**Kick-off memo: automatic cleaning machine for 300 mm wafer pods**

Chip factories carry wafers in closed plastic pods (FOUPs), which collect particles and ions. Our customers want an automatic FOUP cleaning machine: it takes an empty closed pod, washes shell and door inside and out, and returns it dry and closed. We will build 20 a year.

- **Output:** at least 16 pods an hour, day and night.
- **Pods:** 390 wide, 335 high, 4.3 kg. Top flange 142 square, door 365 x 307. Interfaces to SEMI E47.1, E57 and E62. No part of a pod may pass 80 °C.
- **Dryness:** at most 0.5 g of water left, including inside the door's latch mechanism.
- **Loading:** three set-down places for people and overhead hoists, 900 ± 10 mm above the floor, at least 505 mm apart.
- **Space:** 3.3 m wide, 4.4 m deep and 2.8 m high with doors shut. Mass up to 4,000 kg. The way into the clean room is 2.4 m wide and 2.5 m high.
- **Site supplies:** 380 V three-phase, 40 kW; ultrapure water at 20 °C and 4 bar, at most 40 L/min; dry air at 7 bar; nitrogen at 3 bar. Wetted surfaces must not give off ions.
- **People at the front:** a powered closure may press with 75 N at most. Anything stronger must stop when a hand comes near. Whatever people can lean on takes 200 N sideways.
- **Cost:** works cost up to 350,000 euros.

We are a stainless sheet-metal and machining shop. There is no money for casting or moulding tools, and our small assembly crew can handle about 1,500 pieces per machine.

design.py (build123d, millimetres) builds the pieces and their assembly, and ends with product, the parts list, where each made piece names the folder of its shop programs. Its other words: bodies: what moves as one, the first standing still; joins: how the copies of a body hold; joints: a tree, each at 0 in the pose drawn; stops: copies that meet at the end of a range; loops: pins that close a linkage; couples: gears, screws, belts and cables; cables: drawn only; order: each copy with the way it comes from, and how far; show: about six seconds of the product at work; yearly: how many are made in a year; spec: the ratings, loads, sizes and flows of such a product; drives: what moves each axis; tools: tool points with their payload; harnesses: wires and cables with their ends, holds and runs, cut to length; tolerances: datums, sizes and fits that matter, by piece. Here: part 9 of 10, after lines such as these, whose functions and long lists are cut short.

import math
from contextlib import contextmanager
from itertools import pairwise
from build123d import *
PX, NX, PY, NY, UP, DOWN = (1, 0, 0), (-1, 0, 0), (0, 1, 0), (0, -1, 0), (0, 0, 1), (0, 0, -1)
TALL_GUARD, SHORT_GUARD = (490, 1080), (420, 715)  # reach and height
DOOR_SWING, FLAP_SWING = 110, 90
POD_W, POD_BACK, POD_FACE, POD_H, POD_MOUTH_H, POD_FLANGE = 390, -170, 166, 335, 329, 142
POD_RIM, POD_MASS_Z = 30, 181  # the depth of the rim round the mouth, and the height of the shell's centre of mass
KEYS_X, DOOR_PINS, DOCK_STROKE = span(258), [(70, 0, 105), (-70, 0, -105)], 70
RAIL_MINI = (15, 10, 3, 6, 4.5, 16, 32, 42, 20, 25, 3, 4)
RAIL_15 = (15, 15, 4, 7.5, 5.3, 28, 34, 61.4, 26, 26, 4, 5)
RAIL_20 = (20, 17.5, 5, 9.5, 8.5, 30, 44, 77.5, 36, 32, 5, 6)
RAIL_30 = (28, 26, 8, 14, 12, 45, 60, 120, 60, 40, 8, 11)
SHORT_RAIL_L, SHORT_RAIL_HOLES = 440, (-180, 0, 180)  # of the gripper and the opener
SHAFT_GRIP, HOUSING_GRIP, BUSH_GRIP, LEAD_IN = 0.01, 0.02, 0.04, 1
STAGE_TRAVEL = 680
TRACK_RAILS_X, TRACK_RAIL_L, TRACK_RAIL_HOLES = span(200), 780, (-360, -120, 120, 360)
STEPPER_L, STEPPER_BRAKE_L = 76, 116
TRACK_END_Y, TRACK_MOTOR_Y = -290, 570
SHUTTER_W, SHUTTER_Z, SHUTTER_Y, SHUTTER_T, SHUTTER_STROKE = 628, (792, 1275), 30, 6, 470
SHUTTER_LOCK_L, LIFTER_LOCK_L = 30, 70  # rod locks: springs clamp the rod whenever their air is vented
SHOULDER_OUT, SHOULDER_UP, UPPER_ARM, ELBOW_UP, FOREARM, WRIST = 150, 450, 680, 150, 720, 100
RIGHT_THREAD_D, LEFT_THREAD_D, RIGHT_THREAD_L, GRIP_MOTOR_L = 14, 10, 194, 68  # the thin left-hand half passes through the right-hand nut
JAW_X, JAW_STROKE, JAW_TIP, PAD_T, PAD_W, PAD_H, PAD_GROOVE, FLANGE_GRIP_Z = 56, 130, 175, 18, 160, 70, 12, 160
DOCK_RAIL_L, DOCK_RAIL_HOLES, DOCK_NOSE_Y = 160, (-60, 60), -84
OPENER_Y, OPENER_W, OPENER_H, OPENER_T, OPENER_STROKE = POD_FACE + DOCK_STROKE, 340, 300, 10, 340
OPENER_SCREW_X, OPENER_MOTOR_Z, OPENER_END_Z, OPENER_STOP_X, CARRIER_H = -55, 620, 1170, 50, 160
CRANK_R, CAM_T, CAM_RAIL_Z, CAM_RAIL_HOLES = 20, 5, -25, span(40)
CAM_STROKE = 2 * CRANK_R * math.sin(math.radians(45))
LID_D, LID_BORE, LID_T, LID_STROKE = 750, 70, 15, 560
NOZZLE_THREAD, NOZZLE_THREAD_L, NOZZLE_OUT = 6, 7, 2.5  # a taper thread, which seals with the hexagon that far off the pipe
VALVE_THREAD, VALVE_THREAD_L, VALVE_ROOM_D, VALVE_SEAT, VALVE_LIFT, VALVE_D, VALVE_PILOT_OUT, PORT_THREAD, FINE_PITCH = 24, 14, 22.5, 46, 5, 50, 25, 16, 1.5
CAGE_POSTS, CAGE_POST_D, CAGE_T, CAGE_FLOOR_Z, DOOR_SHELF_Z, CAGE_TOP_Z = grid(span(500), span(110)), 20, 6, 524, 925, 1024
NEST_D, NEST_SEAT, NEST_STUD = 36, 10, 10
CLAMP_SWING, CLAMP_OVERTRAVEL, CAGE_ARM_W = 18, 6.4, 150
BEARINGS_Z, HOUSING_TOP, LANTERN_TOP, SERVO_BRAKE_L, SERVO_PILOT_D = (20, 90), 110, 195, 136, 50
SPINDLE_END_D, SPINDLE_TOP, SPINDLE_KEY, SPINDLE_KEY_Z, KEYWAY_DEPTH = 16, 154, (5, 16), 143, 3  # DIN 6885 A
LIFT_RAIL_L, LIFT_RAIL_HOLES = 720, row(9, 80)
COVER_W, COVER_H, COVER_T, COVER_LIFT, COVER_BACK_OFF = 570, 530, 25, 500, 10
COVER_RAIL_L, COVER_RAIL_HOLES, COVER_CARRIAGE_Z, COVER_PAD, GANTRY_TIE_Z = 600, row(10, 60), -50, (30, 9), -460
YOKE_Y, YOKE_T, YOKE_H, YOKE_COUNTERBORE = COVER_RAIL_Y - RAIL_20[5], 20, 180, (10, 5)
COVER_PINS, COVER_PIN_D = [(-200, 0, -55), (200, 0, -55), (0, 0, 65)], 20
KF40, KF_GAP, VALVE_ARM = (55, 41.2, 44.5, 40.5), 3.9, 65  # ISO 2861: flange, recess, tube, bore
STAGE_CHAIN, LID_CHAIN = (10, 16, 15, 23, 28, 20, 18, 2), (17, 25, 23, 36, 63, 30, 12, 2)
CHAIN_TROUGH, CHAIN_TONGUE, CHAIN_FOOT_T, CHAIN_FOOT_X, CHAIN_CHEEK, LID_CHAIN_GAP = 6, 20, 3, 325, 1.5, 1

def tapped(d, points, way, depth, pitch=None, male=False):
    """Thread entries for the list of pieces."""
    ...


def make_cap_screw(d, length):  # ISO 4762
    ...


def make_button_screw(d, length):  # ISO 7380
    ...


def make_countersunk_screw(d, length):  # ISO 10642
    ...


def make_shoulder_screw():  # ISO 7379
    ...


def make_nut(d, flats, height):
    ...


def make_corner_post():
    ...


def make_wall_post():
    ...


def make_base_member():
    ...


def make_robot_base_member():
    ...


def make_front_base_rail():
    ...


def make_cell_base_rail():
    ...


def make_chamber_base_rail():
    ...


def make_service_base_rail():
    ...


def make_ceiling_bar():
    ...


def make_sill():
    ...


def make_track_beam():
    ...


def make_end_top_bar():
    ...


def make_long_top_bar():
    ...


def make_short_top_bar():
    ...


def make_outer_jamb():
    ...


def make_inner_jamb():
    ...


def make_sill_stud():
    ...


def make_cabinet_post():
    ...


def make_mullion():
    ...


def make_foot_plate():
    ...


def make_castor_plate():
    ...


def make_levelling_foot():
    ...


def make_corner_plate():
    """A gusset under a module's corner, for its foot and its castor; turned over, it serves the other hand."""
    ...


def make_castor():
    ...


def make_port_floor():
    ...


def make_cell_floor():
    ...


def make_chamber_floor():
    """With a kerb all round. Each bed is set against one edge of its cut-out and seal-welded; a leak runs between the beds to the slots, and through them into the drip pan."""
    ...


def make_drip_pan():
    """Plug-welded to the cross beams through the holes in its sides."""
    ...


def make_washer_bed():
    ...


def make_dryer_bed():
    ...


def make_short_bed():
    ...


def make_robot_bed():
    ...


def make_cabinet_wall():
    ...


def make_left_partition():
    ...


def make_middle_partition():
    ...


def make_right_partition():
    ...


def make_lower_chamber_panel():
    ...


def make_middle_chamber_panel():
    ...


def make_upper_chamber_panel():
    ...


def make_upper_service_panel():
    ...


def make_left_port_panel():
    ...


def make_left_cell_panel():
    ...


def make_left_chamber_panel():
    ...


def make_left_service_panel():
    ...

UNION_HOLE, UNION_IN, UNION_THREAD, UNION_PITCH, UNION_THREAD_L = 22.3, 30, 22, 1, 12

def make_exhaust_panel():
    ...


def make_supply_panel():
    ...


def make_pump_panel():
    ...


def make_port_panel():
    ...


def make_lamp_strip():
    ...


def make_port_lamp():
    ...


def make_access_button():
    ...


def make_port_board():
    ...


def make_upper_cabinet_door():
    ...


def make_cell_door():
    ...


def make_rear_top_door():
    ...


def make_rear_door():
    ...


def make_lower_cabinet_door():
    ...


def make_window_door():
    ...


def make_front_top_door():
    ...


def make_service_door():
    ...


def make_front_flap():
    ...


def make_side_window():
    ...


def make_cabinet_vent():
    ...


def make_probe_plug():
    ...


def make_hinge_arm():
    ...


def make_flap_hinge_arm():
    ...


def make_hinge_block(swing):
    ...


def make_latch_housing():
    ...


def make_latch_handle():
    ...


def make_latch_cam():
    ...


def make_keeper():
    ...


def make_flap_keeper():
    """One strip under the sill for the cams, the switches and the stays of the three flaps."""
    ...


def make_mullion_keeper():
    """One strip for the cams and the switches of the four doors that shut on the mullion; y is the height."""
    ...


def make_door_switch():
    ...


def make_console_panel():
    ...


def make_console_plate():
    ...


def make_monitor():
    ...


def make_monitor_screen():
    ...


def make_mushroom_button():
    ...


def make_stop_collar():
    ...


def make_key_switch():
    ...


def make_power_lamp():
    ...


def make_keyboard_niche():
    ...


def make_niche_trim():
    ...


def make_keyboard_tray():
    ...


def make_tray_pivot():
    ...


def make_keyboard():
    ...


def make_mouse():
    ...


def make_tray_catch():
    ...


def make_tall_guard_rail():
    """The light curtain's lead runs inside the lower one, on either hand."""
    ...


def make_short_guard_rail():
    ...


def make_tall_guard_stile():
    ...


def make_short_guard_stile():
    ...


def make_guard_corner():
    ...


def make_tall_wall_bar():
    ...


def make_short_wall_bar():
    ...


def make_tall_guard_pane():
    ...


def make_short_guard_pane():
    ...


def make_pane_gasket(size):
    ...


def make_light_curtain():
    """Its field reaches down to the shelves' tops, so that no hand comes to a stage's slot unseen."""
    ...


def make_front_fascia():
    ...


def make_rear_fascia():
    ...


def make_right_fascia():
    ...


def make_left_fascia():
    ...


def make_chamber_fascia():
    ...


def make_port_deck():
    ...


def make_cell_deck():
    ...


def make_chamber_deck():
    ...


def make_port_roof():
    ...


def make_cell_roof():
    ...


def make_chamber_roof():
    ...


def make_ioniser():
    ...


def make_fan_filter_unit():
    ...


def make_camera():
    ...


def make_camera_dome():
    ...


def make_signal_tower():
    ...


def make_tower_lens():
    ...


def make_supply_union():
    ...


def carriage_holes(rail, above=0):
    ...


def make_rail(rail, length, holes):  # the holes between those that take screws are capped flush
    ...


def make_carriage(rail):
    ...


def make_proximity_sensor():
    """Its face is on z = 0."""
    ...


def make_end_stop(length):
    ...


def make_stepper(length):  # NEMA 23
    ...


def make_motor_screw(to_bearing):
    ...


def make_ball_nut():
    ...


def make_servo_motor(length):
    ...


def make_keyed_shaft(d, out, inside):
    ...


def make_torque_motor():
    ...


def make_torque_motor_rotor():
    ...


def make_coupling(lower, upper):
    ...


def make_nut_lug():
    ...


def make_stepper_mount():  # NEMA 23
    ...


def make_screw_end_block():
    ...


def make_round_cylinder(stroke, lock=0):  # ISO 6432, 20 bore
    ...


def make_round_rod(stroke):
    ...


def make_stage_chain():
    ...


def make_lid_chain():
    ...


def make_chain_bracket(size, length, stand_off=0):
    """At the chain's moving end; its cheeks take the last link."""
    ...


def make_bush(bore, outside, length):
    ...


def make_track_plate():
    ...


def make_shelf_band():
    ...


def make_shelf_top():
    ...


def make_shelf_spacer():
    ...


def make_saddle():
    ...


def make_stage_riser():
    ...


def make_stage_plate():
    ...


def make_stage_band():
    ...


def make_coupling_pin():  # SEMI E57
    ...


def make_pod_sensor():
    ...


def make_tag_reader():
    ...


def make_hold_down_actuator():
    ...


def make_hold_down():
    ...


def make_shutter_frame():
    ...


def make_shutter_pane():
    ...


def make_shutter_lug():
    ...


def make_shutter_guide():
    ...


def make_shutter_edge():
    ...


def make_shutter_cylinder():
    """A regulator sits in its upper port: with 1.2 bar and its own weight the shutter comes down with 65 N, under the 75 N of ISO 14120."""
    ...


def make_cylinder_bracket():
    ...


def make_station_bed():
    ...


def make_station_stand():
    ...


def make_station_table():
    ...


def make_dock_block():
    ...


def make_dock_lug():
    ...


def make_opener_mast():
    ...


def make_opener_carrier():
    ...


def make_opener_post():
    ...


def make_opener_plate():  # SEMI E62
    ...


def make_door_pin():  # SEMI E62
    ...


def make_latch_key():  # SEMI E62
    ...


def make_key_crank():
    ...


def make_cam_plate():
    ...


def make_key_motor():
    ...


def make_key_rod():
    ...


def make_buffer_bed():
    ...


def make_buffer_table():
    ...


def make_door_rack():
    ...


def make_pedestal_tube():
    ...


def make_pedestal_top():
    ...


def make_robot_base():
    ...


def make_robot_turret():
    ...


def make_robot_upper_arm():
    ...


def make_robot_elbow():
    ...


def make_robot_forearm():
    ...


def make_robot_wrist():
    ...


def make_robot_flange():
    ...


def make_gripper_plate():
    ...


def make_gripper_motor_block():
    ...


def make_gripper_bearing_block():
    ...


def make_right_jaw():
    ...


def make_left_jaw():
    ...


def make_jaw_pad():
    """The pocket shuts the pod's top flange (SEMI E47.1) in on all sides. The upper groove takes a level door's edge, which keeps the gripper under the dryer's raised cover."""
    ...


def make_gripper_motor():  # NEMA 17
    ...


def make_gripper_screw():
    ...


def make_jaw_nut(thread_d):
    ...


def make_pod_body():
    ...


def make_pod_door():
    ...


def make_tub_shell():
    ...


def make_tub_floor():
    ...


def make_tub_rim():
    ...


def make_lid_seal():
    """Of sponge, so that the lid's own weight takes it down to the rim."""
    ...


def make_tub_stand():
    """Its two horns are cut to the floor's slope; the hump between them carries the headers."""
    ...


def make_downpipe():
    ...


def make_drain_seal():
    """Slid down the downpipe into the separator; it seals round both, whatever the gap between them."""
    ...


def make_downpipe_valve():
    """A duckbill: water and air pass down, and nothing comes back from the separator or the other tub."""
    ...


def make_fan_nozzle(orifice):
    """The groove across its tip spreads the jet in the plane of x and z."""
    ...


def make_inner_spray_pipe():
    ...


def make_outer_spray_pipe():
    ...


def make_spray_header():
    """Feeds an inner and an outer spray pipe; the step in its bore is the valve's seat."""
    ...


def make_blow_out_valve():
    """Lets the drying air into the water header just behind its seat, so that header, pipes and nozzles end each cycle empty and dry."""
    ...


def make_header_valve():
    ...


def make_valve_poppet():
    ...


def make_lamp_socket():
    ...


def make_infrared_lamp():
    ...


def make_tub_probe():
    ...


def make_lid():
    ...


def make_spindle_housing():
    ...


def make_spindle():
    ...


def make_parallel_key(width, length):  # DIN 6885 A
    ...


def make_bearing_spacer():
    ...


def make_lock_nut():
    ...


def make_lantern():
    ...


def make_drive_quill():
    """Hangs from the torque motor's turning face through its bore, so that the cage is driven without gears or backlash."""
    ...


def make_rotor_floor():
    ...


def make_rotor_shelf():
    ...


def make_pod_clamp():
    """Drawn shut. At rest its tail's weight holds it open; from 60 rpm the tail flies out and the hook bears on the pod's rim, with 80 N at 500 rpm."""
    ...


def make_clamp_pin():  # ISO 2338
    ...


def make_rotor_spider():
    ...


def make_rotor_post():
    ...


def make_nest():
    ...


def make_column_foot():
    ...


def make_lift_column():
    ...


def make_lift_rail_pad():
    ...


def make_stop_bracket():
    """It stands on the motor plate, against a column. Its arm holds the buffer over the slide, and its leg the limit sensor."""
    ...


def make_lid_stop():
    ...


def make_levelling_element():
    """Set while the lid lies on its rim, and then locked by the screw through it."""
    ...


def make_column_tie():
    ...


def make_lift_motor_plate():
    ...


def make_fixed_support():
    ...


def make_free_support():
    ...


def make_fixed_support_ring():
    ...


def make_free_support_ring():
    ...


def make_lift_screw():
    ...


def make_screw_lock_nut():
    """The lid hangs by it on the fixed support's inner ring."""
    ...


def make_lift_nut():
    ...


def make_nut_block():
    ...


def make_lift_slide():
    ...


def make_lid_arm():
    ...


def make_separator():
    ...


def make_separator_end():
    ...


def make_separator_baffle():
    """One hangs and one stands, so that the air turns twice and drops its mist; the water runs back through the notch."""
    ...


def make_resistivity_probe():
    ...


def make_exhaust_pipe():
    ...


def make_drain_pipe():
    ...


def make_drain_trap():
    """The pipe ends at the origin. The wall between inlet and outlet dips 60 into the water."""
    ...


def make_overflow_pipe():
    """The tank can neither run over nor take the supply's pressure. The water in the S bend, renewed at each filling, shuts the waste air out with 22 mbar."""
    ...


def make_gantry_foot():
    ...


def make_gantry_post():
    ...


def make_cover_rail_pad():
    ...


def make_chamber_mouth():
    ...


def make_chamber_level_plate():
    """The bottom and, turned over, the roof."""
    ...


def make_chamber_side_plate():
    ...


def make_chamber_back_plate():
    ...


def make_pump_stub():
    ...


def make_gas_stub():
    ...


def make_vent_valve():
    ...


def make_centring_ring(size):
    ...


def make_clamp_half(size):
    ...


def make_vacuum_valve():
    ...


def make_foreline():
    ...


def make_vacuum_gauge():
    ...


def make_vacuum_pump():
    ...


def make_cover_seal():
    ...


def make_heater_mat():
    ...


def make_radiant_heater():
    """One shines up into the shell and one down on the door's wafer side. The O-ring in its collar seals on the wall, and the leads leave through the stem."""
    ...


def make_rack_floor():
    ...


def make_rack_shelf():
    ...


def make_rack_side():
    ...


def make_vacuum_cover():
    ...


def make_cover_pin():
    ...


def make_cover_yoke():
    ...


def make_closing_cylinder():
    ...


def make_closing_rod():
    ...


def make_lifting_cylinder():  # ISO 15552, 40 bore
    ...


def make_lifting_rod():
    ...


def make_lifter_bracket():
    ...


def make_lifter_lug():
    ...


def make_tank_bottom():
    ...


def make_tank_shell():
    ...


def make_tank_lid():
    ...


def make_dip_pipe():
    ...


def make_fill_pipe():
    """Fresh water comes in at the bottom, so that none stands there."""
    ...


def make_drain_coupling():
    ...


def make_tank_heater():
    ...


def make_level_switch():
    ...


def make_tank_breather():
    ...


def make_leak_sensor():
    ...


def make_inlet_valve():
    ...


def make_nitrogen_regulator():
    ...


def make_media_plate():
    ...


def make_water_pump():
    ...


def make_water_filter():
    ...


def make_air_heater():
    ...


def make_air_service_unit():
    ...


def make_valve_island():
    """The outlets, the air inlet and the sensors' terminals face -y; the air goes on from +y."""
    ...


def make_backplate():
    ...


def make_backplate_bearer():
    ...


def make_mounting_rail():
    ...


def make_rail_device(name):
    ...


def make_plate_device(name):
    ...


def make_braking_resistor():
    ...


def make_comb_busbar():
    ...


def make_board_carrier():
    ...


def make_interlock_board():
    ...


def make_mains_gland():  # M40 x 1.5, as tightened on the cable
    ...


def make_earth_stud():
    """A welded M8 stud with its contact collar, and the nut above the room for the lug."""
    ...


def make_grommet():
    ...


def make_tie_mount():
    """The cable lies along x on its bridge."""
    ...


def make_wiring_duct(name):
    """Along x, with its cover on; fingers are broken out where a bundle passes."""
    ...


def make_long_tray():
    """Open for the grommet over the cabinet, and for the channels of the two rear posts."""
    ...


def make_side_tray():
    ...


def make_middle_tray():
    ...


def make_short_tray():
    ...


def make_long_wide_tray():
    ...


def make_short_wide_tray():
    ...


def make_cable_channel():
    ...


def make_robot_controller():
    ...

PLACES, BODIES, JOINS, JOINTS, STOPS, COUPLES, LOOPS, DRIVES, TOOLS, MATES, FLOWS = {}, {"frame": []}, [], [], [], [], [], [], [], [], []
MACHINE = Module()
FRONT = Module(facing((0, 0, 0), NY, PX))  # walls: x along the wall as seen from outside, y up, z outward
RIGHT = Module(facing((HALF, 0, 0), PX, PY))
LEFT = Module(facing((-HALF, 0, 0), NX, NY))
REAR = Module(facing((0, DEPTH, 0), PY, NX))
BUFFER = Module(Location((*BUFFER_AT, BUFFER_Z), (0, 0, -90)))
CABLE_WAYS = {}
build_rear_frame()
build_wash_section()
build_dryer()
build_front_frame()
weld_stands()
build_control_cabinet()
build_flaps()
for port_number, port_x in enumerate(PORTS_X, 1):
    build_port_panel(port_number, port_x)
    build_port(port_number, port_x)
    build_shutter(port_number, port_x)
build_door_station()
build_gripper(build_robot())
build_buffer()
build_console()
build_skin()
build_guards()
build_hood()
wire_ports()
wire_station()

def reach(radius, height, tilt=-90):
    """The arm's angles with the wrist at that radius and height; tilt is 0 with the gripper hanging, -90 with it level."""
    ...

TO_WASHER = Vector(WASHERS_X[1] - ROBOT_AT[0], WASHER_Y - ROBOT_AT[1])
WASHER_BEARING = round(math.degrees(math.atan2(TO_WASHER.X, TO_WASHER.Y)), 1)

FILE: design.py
LOADING_R = TO_WASHER.length - (POD_H - POD_MASS_Z) - FLANGE_GRIP_Z - WRIST
LOADING_Z = CAGE_FLOOR_Z + LID_STROKE + CAGE_T + NEST_SEAT + POD_FACE + 25
SHOW = [
    {"move": {"shutter 1": SHUTTER_STROKE, "shutter 2": SHUTTER_STROKE, "shutter 3": SHUTTER_STROKE, "stage 3 hold down": 90, "dock": DOCK_STROKE, "cover": COVER_BACK_OFF, "rotor 1": 360, "rotor 1 clamp 1": CLAMP_SWING, "rotor 1 clamp 2": CLAMP_SWING, "water valve 1": VALVE_LIFT}, "seconds": 1},
    {"move": {"stage 1": STAGE_TRAVEL, "stage 2": STAGE_TRAVEL, "stage 3": STAGE_TRAVEL, "key cam": round(CAM_STROKE, 2), "lid 2": LID_STROKE, "rotor 1": 1080, **reach(450, 1620, 0)}, "seconds": 1.2},
    {"move": {"robot waist": 180 - WASHER_BEARING, "dock": 0, "cover lift": COVER_LIFT, "rotor 1": 1800, "rotor 2": -WASHER_BEARING, "shutter 3": 0, "water valve 1": 0, "air valve 1": VALVE_LIFT}, "seconds": 1.3},
    {"move": {**reach(360, 1620, -45), "opener": -OPENER_STROKE, "stage 1": 0, "stage 2": 0, "rotor 1": 2250}, "seconds": 0.7},
    {"move": {**reach(360, 1340), "rotor 1": 2520}, "seconds": 0.4},
    *[{"move": reach(LOADING_R - short, LOADING_Z), "seconds": 0.2, "steady": True} for short in (380, 300, 210, 110, 0)],
    {"move": {**reach(LOADING_R, LOADING_Z - 12), "right jaw": PAD_GROOVE + 4, "shutter 1": 0, "shutter 2": 0, "rotor 1": 2880}, "seconds": 0.6},
]


def copies(name, piece):
    return [place * piece for place in PLACES[name]]


if __name__ == "__main__":
    assembly = Compound(children=[
        *copies("Nut M10", make_nut(10, 16, 8)),  # Nut M10
        *copies("Panel nut M22", make_nut(22, 27, 5)),  # Panel nut M22
        *copies("Nose nut M22", make_nut(22, 30, 8)),  # Nose nut M22
        *copies("Corner post", make_corner_post()),  # Corner post
        *copies("Wall post", make_wall_post()),  # Wall post
        *copies("Base member", make_base_member()),  # Base member
        *copies("Robot base member", make_robot_base_member()),  # Robot base member
        *copies("Front base rail", make_front_base_rail()),  # Front base rail
        *copies("Cell base rail", make_cell_base_rail()),  # Cell base rail
        *copies("Chamber base rail", make_chamber_base_rail()),  # Chamber base rail
        *copies("Service base rail", make_service_base_rail()),  # Service base rail
        *copies("Ceiling bar", make_ceiling_bar()),  # Ceiling bar
        *copies("Sill", make_sill()),  # Sill
        *copies("Track beam", make_track_beam()),  # Track beam
        *copies("End top bar", make_end_top_bar()),  # End top bar
        *copies("Long top bar", make_long_top_bar()),  # Long top bar
        *copies("Short top bar", make_short_top_bar()),  # Short top bar
        *copies("Outer jamb", make_outer_jamb()),  # Outer jamb
        *copies("Inner jamb", make_inner_jamb()),  # Inner jamb
        *copies("Sill stud", make_sill_stud()),  # Sill stud
        *copies("Cabinet post", make_cabinet_post()),  # Cabinet post
        *copies("Mullion", make_mullion()),  # Mullion
        *copies("Foot plate", make_foot_plate()),  # Foot plate
        *copies("Castor plate", make_castor_plate()),  # Castor plate
        *copies("Corner plate", make_corner_plate()),  # Corner plate
        *copies("Levelling foot", make_levelling_foot()),  # Levelling foot
        *copies("Castor", make_castor()),  # Castor
        *copies("Port floor", make_port_floor()),  # Port floor
        *copies("Cell floor", make_cell_floor()),  # Cell floor
        *copies("Chamber floor", make_chamber_floor()),  # Chamber floor
        *copies("Drip pan", make_drip_pan()),  # Drip pan
        *copies("Washer bed", make_washer_bed()),  # Washer bed
        *copies("Dryer bed", make_dryer_bed()),  # Dryer bed
        *copies("Short bed", make_short_bed()),  # Short bed
        *copies("Robot bed", make_robot_bed()),  # Robot bed
        *copies("Cabinet wall", make_cabinet_wall()),  # Cabinet wall
        *copies("Left partition", make_left_partition()),  # Left partition
        *copies("Middle partition", make_middle_partition()),  # Middle partition
        *copies("Right partition", make_right_partition()),  # Right partition
        *copies("Lower chamber panel", make_lower_chamber_panel()),  # Lower chamber panel
        *copies("Middle chamber panel", make_middle_chamber_panel()),  # Middle chamber panel
        *copies("Upper chamber panel", make_upper_chamber_panel()),  # Upper chamber panel
        *copies("Upper service panel", make_upper_service_panel()),  # Upper service panel
        *copies("Left port panel", make_left_port_panel()),  # Left port panel
        *copies("Left cell panel", make_left_cell_panel()),  # Left cell panel
        *copies("Left chamber panel", make_left_chamber_panel()),  # Left chamber panel
        *copies("Left service panel", make_left_service_panel()),  # Left service panel
        *copies("Exhaust panel", make_exhaust_panel()),  # Exhaust panel
        *copies("Supply panel", make_supply_panel()),  # Supply panel
        *copies("Pump panel", make_pump_panel()),  # Pump panel
        *copies("Port panel", make_port_panel()),  # Port panel
        *copies("Lamp strip", make_lamp_strip()),  # Lamp strip
        *copies("Red port lamp", make_port_lamp()),  # Red port lamp
        *copies("Amber port lamp", make_port_lamp()),  # Amber port lamp
        *copies("White port lamp", make_port_lamp()),  # White port lamp
        *copies("Blue port lamp", make_port_lamp()),  # Blue port lamp
        *copies("Green port lamp", make_port_lamp()),  # Green port lamp
        *copies("Access button", make_access_button()),  # Access button
        *copies("Port board", make_port_board()),  # Port board
        *copies("Upper cabinet door", make_upper_cabinet_door()),  # Upper cabinet door
        *copies("Cell door", make_cell_door()),  # Cell door
        *copies("Rear top door", make_rear_top_door()),  # Rear top door
        *copies("Rear door", make_rear_door()),  # Rear door
        *copies("Lower cabinet door", make_lower_cabinet_door()),  # Lower cabinet door
        *copies("Window door", make_window_door()),  # Window door
        *copies("Front top door", make_front_top_door()),  # Front top door
        *copies("Service door", make_service_door()),  # Service door
        *copies("Front flap", make_front_flap()),  # Front flap
        *copies("Side window", make_side_window()),  # Side window
        *copies("Cabinet vent", make_cabinet_vent()),  # Cabinet vent
        *copies("Probe plug", make_probe_plug()),  # Probe plug
        *copies("Hinge arm", make_hinge_arm()),  # Hinge arm
        *copies("Flap hinge arm", make_flap_hinge_arm()),  # Flap hinge arm
        *copies("Hinge block", make_hinge_block(DOOR_SWING)),  # Hinge block
        *copies("Square hinge block", make_hinge_block(FLAP_SWING)),  # Square hinge block
        *copies("Latch housing", make_latch_housing()),  # Latch housing
        *copies("Latch handle", make_latch_handle()),  # Latch handle
        *copies("Latch cam", make_latch_cam()),  # Latch cam
        *copies("Keeper", make_keeper()),  # Keeper
        *copies("Flap keeper", make_flap_keeper()),  # Flap keeper
        *copies("Mullion keeper", make_mullion_keeper()),  # Mullion keeper
        *copies("Door switch", make_door_switch()),  # Door switch
        *copies("Console panel", make_console_panel()),  # Console panel
        *copies("Console plate", make_console_plate()),  # Console plate
        *copies("Monitor", make_monitor()),  # Monitor
        *copies("Monitor screen", make_monitor_screen()),  # Monitor screen
        *copies("Stop button", make_mushroom_button()),  # Stop button
        *copies("Emergency stop", make_mushroom_button()),  # Emergency stop
        *copies("Stop collar", make_stop_collar()),  # Stop collar
        *copies("Key switch", make_key_switch()),  # Key switch
        *copies("Power lamp", make_power_lamp()),  # Power lamp
        *copies("Keyboard niche", make_keyboard_niche()),  # Keyboard niche
        *copies("Niche trim", make_niche_trim()),  # Niche trim
        *copies("Keyboard tray", make_keyboard_tray()),  # Keyboard tray
        *copies("Tray pivot", make_tray_pivot()),  # Tray pivot
        *copies("Keyboard", make_keyboard()),  # Keyboard
        *copies("Mouse", make_mouse()),  # Mouse
        *copies("Tray catch", make_tray_catch()),  # Tray catch
        *copies("Tall guard rail", make_tall_guard_rail()),  # Tall guard rail
        *copies("Short guard rail", make_short_guard_rail()),  # Short guard rail
        *copies("Tall guard stile", make_tall_guard_stile()),  # Tall guard stile
        *copies("Short guard stile", make_short_guard_stile()),  # Short guard stile
        *copies("Guard corner", make_guard_corner()),  # Guard corner
        *copies("Tall wall bar", make_tall_wall_bar()),  # Tall wall bar
        *copies("Short wall bar", make_short_wall_bar()),  # Short wall bar
        *copies("Tall guard pane", make_tall_guard_pane()),  # Tall guard pane
        *copies("Short guard pane", make_short_guard_pane()),  # Short guard pane
        *copies("Tall pane gasket", make_pane_gasket(TALL_GUARD)),  # Tall pane gasket
        *copies("Short pane gasket", make_pane_gasket(SHORT_GUARD)),  # Short pane gasket
        *copies("Light curtain", make_light_curtain()),  # Light curtain
        *copies("Front fascia", make_front_fascia()),  # Front fascia
        *copies("Rear fascia", make_rear_fascia()),  # Rear fascia
        *copies("Right fascia", make_right_fascia()),  # Right fascia
        *copies("Left fascia", make_left_fascia()),  # Left fascia
        *copies("Chamber fascia", make_chamber_fascia()),  # Chamber fascia
        *copies("Port deck", make_port_deck()),  # Port deck
        *copies("Cell deck", make_cell_deck()),  # Cell deck
        *copies("Chamber deck", make_chamber_deck()),  # Chamber deck
        *copies("Port roof", make_port_roof()),  # Port roof
        *copies("Cell roof", make_cell_roof()),  # Cell roof
        *copies("Chamber roof", make_chamber_roof()),  # Chamber roof
        *copies("Fan filter unit", make_fan_filter_unit()),  # Fan filter unit
        *copies("Ioniser", make_ioniser()),  # Ioniser
        *copies("Camera", make_camera()),  # Camera
        *copies("Camera dome", make_camera_dome()),  # Camera dome
        *copies("Signal tower", make_signal_tower()),  # Signal tower
        *copies("White lens", make_tower_lens()),  # White lens
        *copies("Blue lens", make_tower_lens()),  # Blue lens
        *copies("Green lens", make_tower_lens()),  # Green lens
        *copies("Orange lens", make_tower_lens()),  # Orange lens
        *copies("Red lens", make_tower_lens()),  # Red lens
        *copies("Supply union", make_supply_union()),  # Supply union
        *copies("Track rail", make_rail(RAIL_15, TRACK_RAIL_L, TRACK_RAIL_HOLES)),  # Track rail
        *copies("Dock rail", make_rail(RAIL_15, DOCK_RAIL_L, DOCK_RAIL_HOLES)),  # Dock rail
        *copies("Cam rail", make_rail(RAIL_MINI, 80, CAM_RAIL_HOLES)),  # Cam rail
        *copies("Short rail", make_rail(RAIL_15, SHORT_RAIL_L, SHORT_RAIL_HOLES)),  # Short rail
        *copies("Cover rail", make_rail(RAIL_20, COVER_RAIL_L, COVER_RAIL_HOLES)),  # Cover rail
        *copies("Lift rail", make_rail(RAIL_30, LIFT_RAIL_L, LIFT_RAIL_HOLES)),  # Lift rail
        *copies("Mini carriage", make_carriage(RAIL_MINI)),  # Mini carriage
        *copies("Carriage 15", make_carriage(RAIL_15)),  # Carriage 15
        *copies("Carriage 20", make_carriage(RAIL_20)),  # Carriage 20
        *copies("Carriage 30", make_carriage(RAIL_30)),  # Carriage 30
        *copies("End stop", make_end_stop(38)),  # End stop
        *copies("Lid stop", make_lid_stop()),  # Lid stop
        *copies("Proximity sensor", make_proximity_sensor()),  # Proximity sensor
        *copies("Stage motor", make_stepper(STEPPER_L)),  # Stage motor
        *copies("Opener motor", make_stepper(STEPPER_BRAKE_L)),  # Opener motor
        *copies("Stage screw", make_motor_screw(TRACK_MOTOR_Y - TRACK_END_Y)),  # Stage screw
        *copies("Opener screw", make_motor_screw(OPENER_END_Z - OPENER_MOTOR_Z)),  # Opener screw
        *copies("Stage nut", make_ball_nut()),  # Stage nut
        *copies("Opener nut", make_ball_nut()),  # Opener nut
        *copies("Lift motor", make_servo_motor(SERVO_BRAKE_L)),  # Lift motor
        *copies("Rotor motor", make_torque_motor()),  # Rotor motor
        *copies("Lift motor shaft", make_keyed_shaft(14, 30, 0.75 * SERVO_BRAKE_L)),  # Lift motor shaft
        *copies("Rotor motor shaft", make_torque_motor_rotor()),  # Rotor motor shaft
        *copies("Lift coupling", make_coupling(12, 14)),  # Lift coupling
        *copies("Rotor coupling", make_coupling(16, 16)),  # Rotor coupling
        *copies("Nut lug", make_nut_lug()),  # Nut lug
        *copies("Stepper mount", make_stepper_mount()),  # Stepper mount
        *copies("Screw end block", make_screw_end_block()),  # Screw end block
        *copies("Shutter cylinder", make_shutter_cylinder()),  # Shutter cylinder
        *copies("Dock cylinder", make_round_cylinder(DOCK_STROKE)),  # Dock cylinder
        *copies("Shutter rod", make_round_rod(SHUTTER_STROKE + SHUTTER_LOCK_L)),  # Shutter rod
        *copies("Dock rod", make_round_rod(DOCK_STROKE)),  # Dock rod
        *copies("Key bush", make_bush(10, 12 + BUSH_GRIP, 8)),  # Key bush
        *copies("Gripper bush", make_bush(8, 10 + BUSH_GRIP, 12)),  # Gripper bush
        *copies("Cover bush", make_bush(COVER_PIN_D, 23 + BUSH_GRIP, YOKE_T)),  # Cover bush
        *copies("Spindle seal", make_bush(40, 55 + BUSH_GRIP, 7)),  # Spindle seal
        *copies("Bearing inner ring", make_bush(30, 40.2, 16)),  # Bearing inner ring
        *copies("Bearing outer ring", make_bush(40.3, 62, 16)),  # Bearing outer ring
        *copies("End bearing inner ring", make_bush(8, 11.5, 6)),  # End bearing inner ring
        *copies("End bearing outer ring", make_bush(11.6, 19, 6)),  # End bearing outer ring
        *copies("Drain seal", make_drain_seal()),  # Drain seal
        *copies("Downpipe valve", make_downpipe_valve()),  # Downpipe valve
        *copies("Track plate", make_track_plate()),  # Track plate
        *copies("Shelf band", make_shelf_band()),  # Shelf band
        *copies("Shelf top", make_shelf_top()),  # Shelf top
        *copies("Shelf spacer", make_shelf_spacer()),  # Shelf spacer
        *copies("Saddle", make_saddle()),  # Saddle
        *copies("Stage riser", make_stage_riser()),  # Stage riser
        *copies("Stage plate", make_stage_plate()),  # Stage plate
        *copies("Stage band", make_stage_band()),  # Stage band
        *copies("Coupling pin", make_coupling_pin()),  # Coupling pin
        *copies("Pod sensor", make_pod_sensor()),  # Pod sensor
        *copies("Tag reader", make_tag_reader()),  # Tag reader
        *copies("Hold down actuator", make_hold_down_actuator()),  # Hold down actuator
        *copies("Hold down", make_hold_down()),  # Hold down
        *copies("Shutter frame", make_shutter_frame()),  # Shutter frame
        *copies("Shutter pane", make_shutter_pane()),  # Shutter pane
        *copies("Shutter lug", make_shutter_lug()),  # Shutter lug
        *copies("Shutter guide", make_shutter_guide()),  # Shutter guide
        *copies("Shutter edge", make_shutter_edge()),  # Shutter edge
        *copies("Cylinder bracket", make_cylinder_bracket()),  # Cylinder bracket
        *copies("Station bed", make_station_bed()),  # Station bed
        *copies("Station stand", make_station_stand()),  # Station stand
        *copies("Station table", make_station_table()),  # Station table
        *copies("Dock block", make_dock_block()),  # Dock block
        *copies("Dock lug", make_dock_lug()),  # Dock lug
        *copies("Opener mast", make_opener_mast()),  # Opener mast
        *copies("Opener carrier", make_opener_carrier()),  # Opener carrier
        *copies("Opener post", make_opener_post()),  # Opener post
        *copies("Opener plate", make_opener_plate()),  # Opener plate
        *copies("Door pin", make_door_pin()),  # Door pin
        *copies("Latch key", make_latch_key()),  # Latch key
        *copies("Key crank", make_key_crank()),  # Key crank
        *copies("Cam plate", make_cam_plate()),  # Cam plate
        *copies("Key motor", make_key_motor()),  # Key motor
        *copies("Key rod", make_key_rod()),  # Key rod
        *copies("Buffer bed", make_buffer_bed()),  # Buffer bed
        *copies("Buffer table", make_buffer_table()),  # Buffer table
        *copies("Door rack", make_door_rack()),  # Door rack
        *copies("Pedestal tube", make_pedestal_tube()),  # Pedestal tube
        *copies("Pedestal top", make_pedestal_top()),  # Pedestal top
        *copies("Robot base", make_robot_base()),  # Robot base
        *copies("Robot turret", make_robot_turret()),  # Robot turret
        *copies("Robot upper arm", make_robot_upper_arm()),  # Robot upper arm
        *copies("Robot elbow", make_robot_elbow()),  # Robot elbow
        *copies("Robot forearm", make_robot_forearm()),  # Robot forearm
        *copies("Robot wrist", make_robot_wrist()),  # Robot wrist
        *copies("Robot flange", make_robot_flange()),  # Robot flange
        *copies("Gripper plate", make_gripper_plate()),  # Gripper plate
        *copies("Gripper motor block", make_gripper_motor_block()),  # Gripper motor block
        *copies("Gripper bearing block", make_gripper_bearing_block()),  # Gripper bearing block
        *copies("Right jaw", make_right_jaw()),  # Right jaw
        *copies("Left jaw", make_left_jaw()),  # Left jaw
        *copies("Jaw pad", make_jaw_pad()),  # Jaw pad
        *copies("Gripper motor", make_gripper_motor()),  # Gripper motor
        *copies("Gripper screw", make_gripper_screw()),  # Gripper screw
        *copies("Jaw nut", make_jaw_nut(RIGHT_THREAD_D)),  # Jaw nut
        *copies("Left hand jaw nut", make_jaw_nut(LEFT_THREAD_D)),  # Left hand jaw nut
        *copies("Pod body", make_pod_body()),  # Pod body
        *copies("Pod door", make_pod_door()),  # Pod door
        *copies("Tub shell", make_tub_shell()),  # Tub shell
        *copies("Tub floor", make_tub_floor()),  # Tub floor
        *copies("Tub rim", make_tub_rim()),  # Tub rim
        *copies("Lid seal", make_lid_seal()),  # Lid seal
        *copies("Tub stand", make_tub_stand()),  # Tub stand
        *copies("Downpipe", make_downpipe()),  # Downpipe
        *copies("Inner spray pipe", make_inner_spray_pipe()),  # Inner spray pipe
        *copies("Outer spray pipe", make_outer_spray_pipe()),  # Outer spray pipe
        *copies("Spray header", make_spray_header()),  # Spray header
        *copies("Header valve", make_header_valve()),  # Header valve
        *copies("Water nozzle", make_fan_nozzle(0.7)),  # Water nozzle
        *copies("Air nozzle", make_fan_nozzle(1.6)),  # Air nozzle
        *copies("Blow-out valve", make_blow_out_valve()),  # Blow-out valve
        *copies("Valve poppet", make_valve_poppet()),  # Valve poppet
        *copies("Lamp socket", make_lamp_socket()),  # Lamp socket
        *copies("Infrared lamp", make_infrared_lamp()),  # Infrared lamp
        *copies("Tub probe", make_tub_probe()),  # Tub probe
        *copies("Lid", make_lid()),  # Lid
        *copies("Spindle housing", make_spindle_housing()),  # Spindle housing
        *copies("Spindle", make_spindle()),  # Spindle
        *copies("Bearing spacer", make_bearing_spacer()),  # Bearing spacer
        *copies("Lock nut", make_lock_nut()),  # Lock nut
        *copies("Spindle key", make_parallel_key(*SPINDLE_KEY)),  # Spindle key
        *copies("Lantern", make_lantern()),  # Lantern
        *copies("Drive quill", make_drive_quill()),  # Drive quill
        *copies("Rotor floor", make_rotor_floor()),  # Rotor floor
        *copies("Rotor shelf", make_rotor_shelf()),  # Rotor shelf
        *copies("Pod clamp", make_pod_clamp()),  # Pod clamp
        *copies("Clamp pin", make_clamp_pin()),  # Clamp pin
        *copies("Rotor spider", make_rotor_spider()),  # Rotor spider
        *copies("Rotor post", make_rotor_post()),  # Rotor post
        *copies("Nest", make_nest()),  # Nest
        *copies("Column foot", make_column_foot()),  # Column foot
        *copies("Lift column", make_lift_column()),  # Lift column
        *copies("Lift rail pad", make_lift_rail_pad()),  # Lift rail pad
        *copies("Stop bracket", make_stop_bracket()),  # Stop bracket
        *copies("Column tie", make_column_tie()),  # Column tie
        *copies("Lift motor plate", make_lift_motor_plate()),  # Lift motor plate
        *copies("Fixed support", make_fixed_support()),  # Fixed support
        *copies("Free support", make_free_support()),  # Free support
        *copies("Fixed support ring", make_fixed_support_ring()),  # Fixed support ring
        *copies("Free support ring", make_free_support_ring()),  # Free support ring
        *copies("Lift screw", make_lift_screw()),  # Lift screw
        *copies("Screw lock nut", make_screw_lock_nut()),  # Screw lock nut
        *copies("Lift nut", make_lift_nut()),  # Lift nut
        *copies("Nut block", make_nut_block()),  # Nut block
        *copies("Lift slide", make_lift_slide()),  # Lift slide
        *copies("Lid arm", make_lid_arm()),  # Lid arm
        *copies("Levelling element", make_levelling_element()),  # Levelling element
        *copies("Separator", make_separator()),  # Separator
        *copies("Separator end", make_separator_end()),  # Separator end
        *copies("Separator baffle", make_separator_baffle()),  # Separator baffle
        *copies("Exhaust pipe", make_exhaust_pipe()),  # Exhaust pipe
        *copies("Drain pipe", make_drain_pipe()),  # Drain pipe
        *copies("Drain trap", make_drain_trap()),  # Drain trap
        *copies("Overflow pipe", make_overflow_pipe()),  # Overflow pipe
        *copies("Resistivity probe", make_resistivity_probe()),  # Resistivity probe
        *copies("Gantry foot", make_gantry_foot()),  # Gantry foot
        *copies("Gantry post", make_gantry_post()),  # Gantry post
        *copies("Cover rail pad", make_cover_rail_pad()),  # Cover rail pad
        *copies("Chamber mouth", make_chamber_mouth()),  # Chamber mouth
        *copies("Chamber level plate", make_chamber_level_plate()),  # Chamber level plate
        *copies("Chamber side plate", make_chamber_side_plate()),  # Chamber side plate
        *copies("Chamber back plate", make_chamber_back_plate()),  # Chamber back plate
        *copies("Pump stub", make_pump_stub()),  # Pump stub
        *copies("Gas stub", make_gas_stub()),  # Gas stub
        *copies("Vent valve", make_vent_valve()),  # Vent valve
        *copies("Centring ring KF40", make_centring_ring(KF40)),  # Centring ring KF40
        *copies("Clamp half KF40", make_clamp_half(KF40)),  # Clamp half KF40
        *copies("Vacuum valve", make_vacuum_valve()),  # Vacuum valve
        *copies("Foreline", make_foreline()),  # Foreline
        *copies("Vacuum gauge", make_vacuum_gauge()),  # Vacuum gauge
        *copies("Vacuum pump", make_vacuum_pump()),  # Vacuum pump
        *copies("Cover seal", make_cover_seal()),  # Cover seal
        *copies("Heater mat", make_heater_mat()),  # Heater mat
        *copies("Radiant heater", make_radiant_heater()),  # Radiant heater
        *copies("Rack floor", make_rack_floor()),  # Rack floor
        *copies("Rack shelf", make_rack_shelf()),  # Rack shelf
        *copies("Rack side", make_rack_side()),  # Rack side
        *copies("Vacuum cover", make_vacuum_cover()),  # Vacuum cover
        *copies("Cover pin", make_cover_pin()),  # Cover pin
        *copies("Cover yoke", make_cover_yoke()),  # Cover yoke
        *copies("Closing cylinder", make_closing_cylinder()),  # Closing cylinder
        *copies("Closing rod", make_closing_rod()),  # Closing rod
        *copies("Lifting cylinder", make_lifting_cylinder()),  # Lifting cylinder
        *copies("Lifting rod", make_lifting_rod()),  # Lifting rod
        *copies("Lifter bracket", make_lifter_bracket()),  # Lifter bracket
        *copies("Lifter lug", make_lifter_lug()),  # Lifter lug
        *copies("Tank bottom", make_tank_bottom()),  # Tank bottom
        *copies("Tank shell", make_tank_shell()),  # Tank shell
        *copies("Tank lid", make_tank_lid()),  # Tank lid
        *copies("Dip pipe", make_dip_pipe()),  # Dip pipe
        *copies("Fill pipe", make_fill_pipe()),  # Fill pipe
        *copies("Drain coupling", make_drain_coupling()),  # Drain coupling
        *copies("Tank heater", make_tank_heater()),  # Tank heater
        *copies("Level switch", make_level_switch()),  # Level switch
        *copies("Tank breather", make_tank_breather()),  # Tank breather
        *copies("Media plate", make_media_plate()),  # Media plate
        *copies("Water pump", make_water_pump()),  # Water pump
        *copies("Water filter", make_water_filter()),  # Water filter
        *copies("Inlet valve", make_inlet_valve()),  # Inlet valve
        *copies("Leak sensor", make_leak_sensor()),  # Leak sensor
        *copies("Air heater", make_air_heater()),  # Air heater
        *copies("Air service unit", make_air_service_unit()),  # Air service unit
        *copies("Nitrogen regulator", make_nitrogen_regulator()),  # Nitrogen regulator
        *copies("Valve island", make_valve_island()),  # Valve island
        *copies("Backplate", make_backplate()),  # Backplate
        *copies("Backplate bearer", make_backplate_bearer()),  # Backplate bearer
        *copies("Mounting rail", make_mounting_rail()),  # Mounting rail
        *copies("Circuit breaker", make_rail_device("Circuit breaker")),  # Circuit breaker
        *copies("Residual current breaker", make_rail_device("Residual current breaker")),  # Residual current breaker
        *copies("Contactor", make_rail_device("Contactor")),  # Contactor
        *copies("Power supply", make_rail_device("Power supply")),  # Power supply
        *copies("Controller", make_rail_device("Controller")),  # Controller
        *copies("Input output module", make_rail_device("Input output module")),  # Input output module
        *copies("Safety relay", make_rail_device("Safety relay")),  # Safety relay
        *copies("Terminal row", make_rail_device("Terminal row")),  # Terminal row
        *copies("Main breaker", make_rail_device("Main breaker")),  # Main breaker
        *copies("Servo drive", make_plate_device("Servo drive")),  # Servo drive
        *copies("Braking resistor", make_braking_resistor()),  # Braking resistor
        *copies("Stepper drive", make_rail_device("Stepper drive")),  # Stepper drive
        *copies("Heater relay", make_plate_device("Heater relay")),  # Heater relay
        *copies("Computer", make_rail_device("Computer")),  # Computer
        *copies("Robot controller", make_robot_controller()),  # Robot controller
        *copies("Circuit protector", make_rail_device("Circuit protector")),  # Circuit protector
        *copies("Network switch", make_rail_device("Network switch")),  # Network switch
        *copies("Comb busbar", make_comb_busbar()),  # Comb busbar
        *copies("Board carrier", make_board_carrier()),  # Board carrier
        *copies("Interlock board", make_interlock_board()),  # Interlock board
        *copies("Mains gland", make_mains_gland()),  # Mains gland
        *copies("Gland nut", make_nut(40, 46, 5)),  # Gland nut
        *copies("Earth stud", make_earth_stud()),  # Earth stud
        *copies("Grommet", make_grommet()),  # Grommet
        *copies("Tie mount", make_tie_mount()),  # Tie mount
        *copies("Stage chain", make_stage_chain()),  # Stage chain

        *copies("Stage chain bracket", make_chain_bracket(STAGE_CHAIN, 8)),  # Stage chain bracket
        *copies("Lid chain", make_lid_chain()),  # Lid chain
        *copies("Lid chain bracket", make_chain_bracket(LID_CHAIN, 15, LID_CHAIN_GAP)),  # Lid chain bracket
        *copies("Cross duct", make_wiring_duct("Cross duct")),  # Cross duct
        *copies("Upright duct", make_wiring_duct("Upright duct")),  # Upright duct
        *copies("Console duct", make_wiring_duct("Console duct")),  # Console duct
        *copies("Middle tray", make_middle_tray()),  # Middle tray
        *copies("Long tray", make_long_tray()),  # Long tray
        *copies("Side tray", make_side_tray()),  # Side tray
        *copies("Short tray", make_short_tray()),  # Short tray
        *copies("Long wide tray", make_long_wide_tray()),  # Long wide tray
        *copies("Short wide tray", make_short_wide_tray()),  # Short wide tray
        *copies("Cable channel", make_cable_channel()),  # Cable channel
        *copies("Button screw M4x6", make_button_screw(4, 6)),  # Button screw M4x6
        *copies("Button screw M4x8", make_button_screw(4, 8)),  # Button screw M4x8
        *copies("Button screw M5x8", make_button_screw(5, 8)),  # Button screw M5x8
        *copies("Button screw M5x16", make_button_screw(5, 16)),  # Button screw M5x16
        *copies("Cap screw M3x8", make_cap_screw(3, 8)),  # Cap screw M3x8
        *copies("Cap screw M3x12", make_cap_screw(3, 12)),  # Cap screw M3x12
        *copies("Cap screw M4x14", make_cap_screw(4, 14)),  # Cap screw M4x14
        *copies("Cap screw M4x20", make_cap_screw(4, 20)),  # Cap screw M4x20
        *copies("Cap screw M5x20", make_cap_screw(5, 20)),  # Cap screw M5x20
        *copies("Cap screw M6x20", make_cap_screw(6, 20)),  # Cap screw M6x20
        *copies("Cap screw M6x50", make_cap_screw(6, 50)),  # Cap screw M6x50
        *copies("Cap screw M8x12", make_cap_screw(8, 12)),  # Cap screw M8x12
        *copies("Cap screw M8x25", make_cap_screw(8, 25)),  # Cap screw M8x25
        *copies("Cap screw M8x35", make_cap_screw(8, 35)),  # Cap screw M8x35
        *copies("Cap screw M10x25", make_cap_screw(10, 25)),  # Cap screw M10x25
        *copies("Cap screw M12x40", make_cap_screw(12, 40)),  # Cap screw M12x40
        *copies("Countersunk screw M4x12", make_countersunk_screw(4, 12)),  # Countersunk screw M4x12
        *copies("Countersunk screw M5x70", make_countersunk_screw(5, 70)),  # Countersunk screw M5x70
        *copies("Countersunk screw M6x20", make_countersunk_screw(6, 20)),  # Countersunk screw M6x20
        *copies("Shoulder screw", make_shoulder_screw()),  # Shoulder screw
    ])

# ---------------------------------------------------------------- product

SS304, SS304L, SS316L, AL6061, AL6063, PC_ESD = "stainless steel 304", "stainless steel 304L", "stainless steel 316L", "aluminium 6061-T6", "aluminium 6063-T6", "PC ESD"
MIRROR, SATIN, SILVER, BLACK, BLUE_CLEAR, PEEK_TAN = "polished stainless steel", "stainless steel", "anodised aluminium", "black plastic", "#0a8cb4 clear", "#c8b48c plastic"
GROUND = "ground steel"
TOWER = "wall-mount signal tower 68 mm, 5 lenses, buzzer, LED 24 V 8 W"
HINGE = "concealed weld-on hinge, pin 6, whose block stops it at 90 or 110 degrees"
ROBOT = "sealed clean-room six-axis robot, 12 kg, reach 1565, servo motors with reducers and brakes"
GUIDE_MINI, GUIDE_15, GUIDE_20, GUIDE_30 = (f"profile rail and carriage {size}" for size in ("miniature 15, 4.61 kN", "15, standard, 11.4 kN", "20, standard, 17.8 kN", "30, long, 47.3 kN"))
STEPPER, STEPPER_BRAKE = (f"closed-loop stepper motor NEMA 23, 1.8 N m, 24 V 4 A, with {more}ball screw 12 x 10 and nut" for more in ("", "brake, "))
TORQUE_MOTOR = "torque motor 150 x 100, 10 N m, 500 rpm, hole 35"
SERVO_BRAKE = "AC servo motor 60 flange, 0.4 kW, 3000 rpm, brake"
BALL_SCREW = "ball screw and nut 20 x 5, thread 670 long, 15.2 kN"
FIXED_SUPPORT, FREE_SUPPORT = "fixed screw support, block 70 x 48, bore 15, two angular contact bearings", "free screw support BF15, block 70 x 48, axis 28 high"
KEY_STEPPER = "closed-loop linear stepper actuator size 11 with encoder, stroke 28.3, 140 N, 24 V 1 A"
GRIP_STEPPER = "closed-loop stepper motor NEMA 17 with encoder, 0.5 N m, 24 V 2 A, with lead screw Tr14x2 right hand and Tr10x2 left hand, and their two nuts"
HEADER_VALVE = "screw-in valve actuator M24 x 1.5 with bellows-sealed PTFE poppet, air cylinder 40 x 5, air to open, spring to close, 7 bar, 120 C"
UNION_NUT = tapped(UNION_THREAD, (0, 0, 0), DOWN, UNION_THREAD_L, UNION_PITCH)
NOZZLE_STUD = tapped(NOZZLE_THREAD, (0, 0, 0), DOWN, NOZZLE_THREAD_L, male=True)
VANE = "pneumatic vane rotary actuator, 90 degrees, 0.3 N m, with T head"
ROD_LOCK = "spring-applied rod lock, freed through a shuttle valve by air at either port"
SHUTTER_AIR, DOCK_AIR = (f"round air cylinder 20 x {stroke}, with two reed switches{more}, 188 N at 6 bar" for stroke, more in ((SHUTTER_STROKE, ", 350 N spring-applied rod lock with its own air port, and a screw-in regulator fixed at 1.2 bar in the closing port"), (DOCK_STROKE, "")))
LIFTER_AIR, CLOSER_AIR = f"ISO air cylinder 40 x 500, with two reed switches and 1000 N {ROD_LOCK}, 754 N at 6 bar", "compact air cylinder 63 x 10, outside thread M12, 1870 N at 6 bar"


def made(folder, material, finish, threads=None):
    return {"folder": folder, "material": material, "finish": finish, **({"threads": threads} if threads else {})}


def bought(name, grams, finish, material, threads=None, **more):
    return {"bought": name, "grams": grams, "finish": finish, "material": material, **({"threads": threads} if threads else {}), **more}


def control(name, finish):
    return bought(name, 50, finish, "PC", tapped(22, (0, 0, 0), DOWN, 16, 1, True))


def port_lamp(colour):
    return bought(f"pilot lamp 16 mm with solder pins, {colour}, LED 24 V 0.4 W", 10, f"{colour} plastic", "PC", tapped(16, (0, 0, 0), DOWN, 10, 1, True))


def wiring_duct(name):
    way = CABLE_WAYS[f"{name}-1"]
    return bought(f"self-adhesive slotted wiring duct {way.section[0]} x {way.section[1]} with cover, {way.length:g} long", round(way.length * sum(way.section) / 300), "grey plastic", "PVC")


def depth_of(body):
    return next((1 + depth_of(joint["on"]) for joint in JOINTS if joint["moves"] == body), 0)


def copies_of(*names):
    return [f"{name}-{k + 1}" for name in names for k in range(len(PLACES[name]))]


def carriage_threads(rail):
    return tapped(rail[10], carriage_holes(rail), DOWN, rail[11])


product = {
    "name": "Automatic FOUP cleaning machine",
    "yearly": 20,
    "pieces": {
        "Nut M10": {"bought": "ISO4032 M10", "finish": SATIN},
        "Panel nut M22": bought("panel nut M22 x 1", 4, BLACK, "PA6", tapped(22, (0, 0, 0), UP, 5, 1)),
        "Nose nut M22": bought("cylinder nose nut M22 x 1.5", 25, SATIN, SS304, tapped(22, (0, 0, 0), UP, 8, 1.5)),
        "Corner post": made("corner_post", SS304, MIRROR),
        "Wall post": made("wall_post", SS304, MIRROR),
        "Base member": made("base_member", SS304, SATIN),
        "Robot base member": made("robot_base_member", SS304, SATIN),
        "Front base rail": made("front_base_rail", SS304, SATIN),
        "Cell base rail": made("cell_base_rail", SS304, SATIN),
        "Chamber base rail": made("chamber_base_rail", SS304, SATIN),
        "Service base rail": made("service_base_rail", SS304, SATIN),
        "Ceiling bar": made("ceiling_bar", SS304, SATIN),
        "Sill": made("sill", SS304, MIRROR),
        "Track beam": made("track_beam", SS304, SATIN),
        "End top bar": made("end_top_bar", SS304, MIRROR),
        "Long top bar": made("long_top_bar", SS304, MIRROR),
        "Short top bar": made("short_top_bar", SS304, MIRROR),
        "Outer jamb": made("outer_jamb", SS304, MIRROR),
        "Inner jamb": made("inner_jamb", SS304, MIRROR),
        "Sill stud": made("sill_stud", SS304, SATIN),
        "Cabinet post": made("cabinet_post", SS304, SATIN),
        "Mullion": made("mullion", SS304, SATIN),
        "Foot plate": made("foot_plate", SS304, MIRROR),
        "Castor plate": made("castor_plate", SS304, SATIN),
        "Corner plate": made("corner_plate", SS304, MIRROR),
        "Levelling foot": bought("stainless levelling foot M16 x 110, base 90, 1500 kg", 620, MIRROR, SS304, tapped(16, (0, 0, 45), UP, 100, male=True)),
        "Castor": bought("low swivel castor 65 x 43, stem M20 x 14, 400 kg", 1050, "black paint", "mild steel S235", tapped(20, (0, 0, 0), UP, 14, 2.5, True)),
        "Port floor": made("port_floor", SS304, SATIN),
        "Cell floor": made("cell_floor", SS304, SATIN),
        "Chamber floor": made("chamber_floor", SS304, SATIN),
        "Drip pan": made("drip_pan", SS304, SATIN),
        "Washer bed": made("washer_bed", SS304, SATIN),
        "Dryer bed": made("dryer_bed", SS304, SATIN),
        "Short bed": made("short_bed", SS304, SATIN),
        "Robot bed": made("robot_bed", SS304, SATIN),
        "Cabinet wall": made("cabinet_wall", SS304, SATIN),
        "Left partition": made("left_partition", SS304, SATIN),
        "Middle partition": made("middle_partition", SS304, SATIN),
        "Right partition": made("right_partition", SS304, SATIN),
        "Lower chamber panel": made("lower_chamber_panel", SS304, MIRROR),
        "Middle chamber panel": made("middle_chamber_panel", SS304, MIRROR),
        "Upper chamber panel": made("upper_chamber_panel", SS304, MIRROR),
        "Upper service panel": made("upper_service_panel", SS304, MIRROR),
        "Left port panel": made("left_port_panel", SS304, MIRROR),
        "Left cell panel": made("left_cell_panel", SS304, MIRROR),
        "Left chamber panel": made("left_chamber_panel", SS304, MIRROR),
        "Left service panel": made("left_service_panel", SS304, MIRROR),
        "Exhaust panel": made("exhaust_panel", SS304, MIRROR),
        "Supply panel": made("supply_panel", SS304, MIRROR),
        "Pump panel": made("pump_panel", SS304, MIRROR),
        "Port panel": made("port_panel", SS304, MIRROR),
        "Lamp strip": made("lamp_strip", AL6061, "black paint"),
        "Red port lamp": port_lamp("red"),
        "Amber port lamp": port_lamp("orange"),
        "White port lamp": port_lamp("white"),
        "Blue port lamp": port_lamp("blue"),
        "Green port lamp": port_lamp("green"),
        "Access button": bought("lit flat push button 22 mm with solder pins, 24 V, 1 NO", 25, "red plastic", "PC", tapped(22, (0, 0, 0), DOWN, 10, 1, True)),
        "Port board": made("port_board", "FR4", "green plastic"),
        "Upper cabinet door": made("upper_cabinet_door", SS304, MIRROR),
        "Cell door": made("cell_door", SS304, MIRROR),
        "Rear top door": made("rear_top_door", SS304, MIRROR),
        "Rear door": made("rear_door", SS304, MIRROR),
        "Lower cabinet door": made("lower_cabinet_door", SS304, MIRROR),
        "Window door": made("window_door", SS304, MIRROR),
        "Front top door": made("front_top_door", SS304, MIRROR),
        "Service door": made("service_door", SS304, MIRROR),
        "Front flap": made("front_flap", SS304, MIRROR),
        "Side window": made("side_window", PC_ESD, BLUE_CLEAR),
        "Cabinet vent": bought("round snap-in filter fan 160, 24 V 6 W", 420, BLACK, "ABS V0"),
        "Probe plug": bought("snap-in hole plug 22, head 30", 4, "grey plastic", "PA6"),
        "Hinge arm": bought(HINGE, 65, SATIN, SS304),
        "Flap hinge arm": bought(HINGE, 25, SATIN, SS304),
        "Hinge block": bought(HINGE, 48, SATIN, SS304),
        "Square hinge block": bought(HINGE, 48, SATIN, SS304),
        "Latch housing": bought("snap-in swing handle latch 28 x 122 with key cylinder, quarter turn", 70, BLACK, "PA6-GF30"),
        "Latch handle": bought("snap-in swing handle latch 28 x 122 with key cylinder, quarter turn", 60, "black paint", "zinc"),
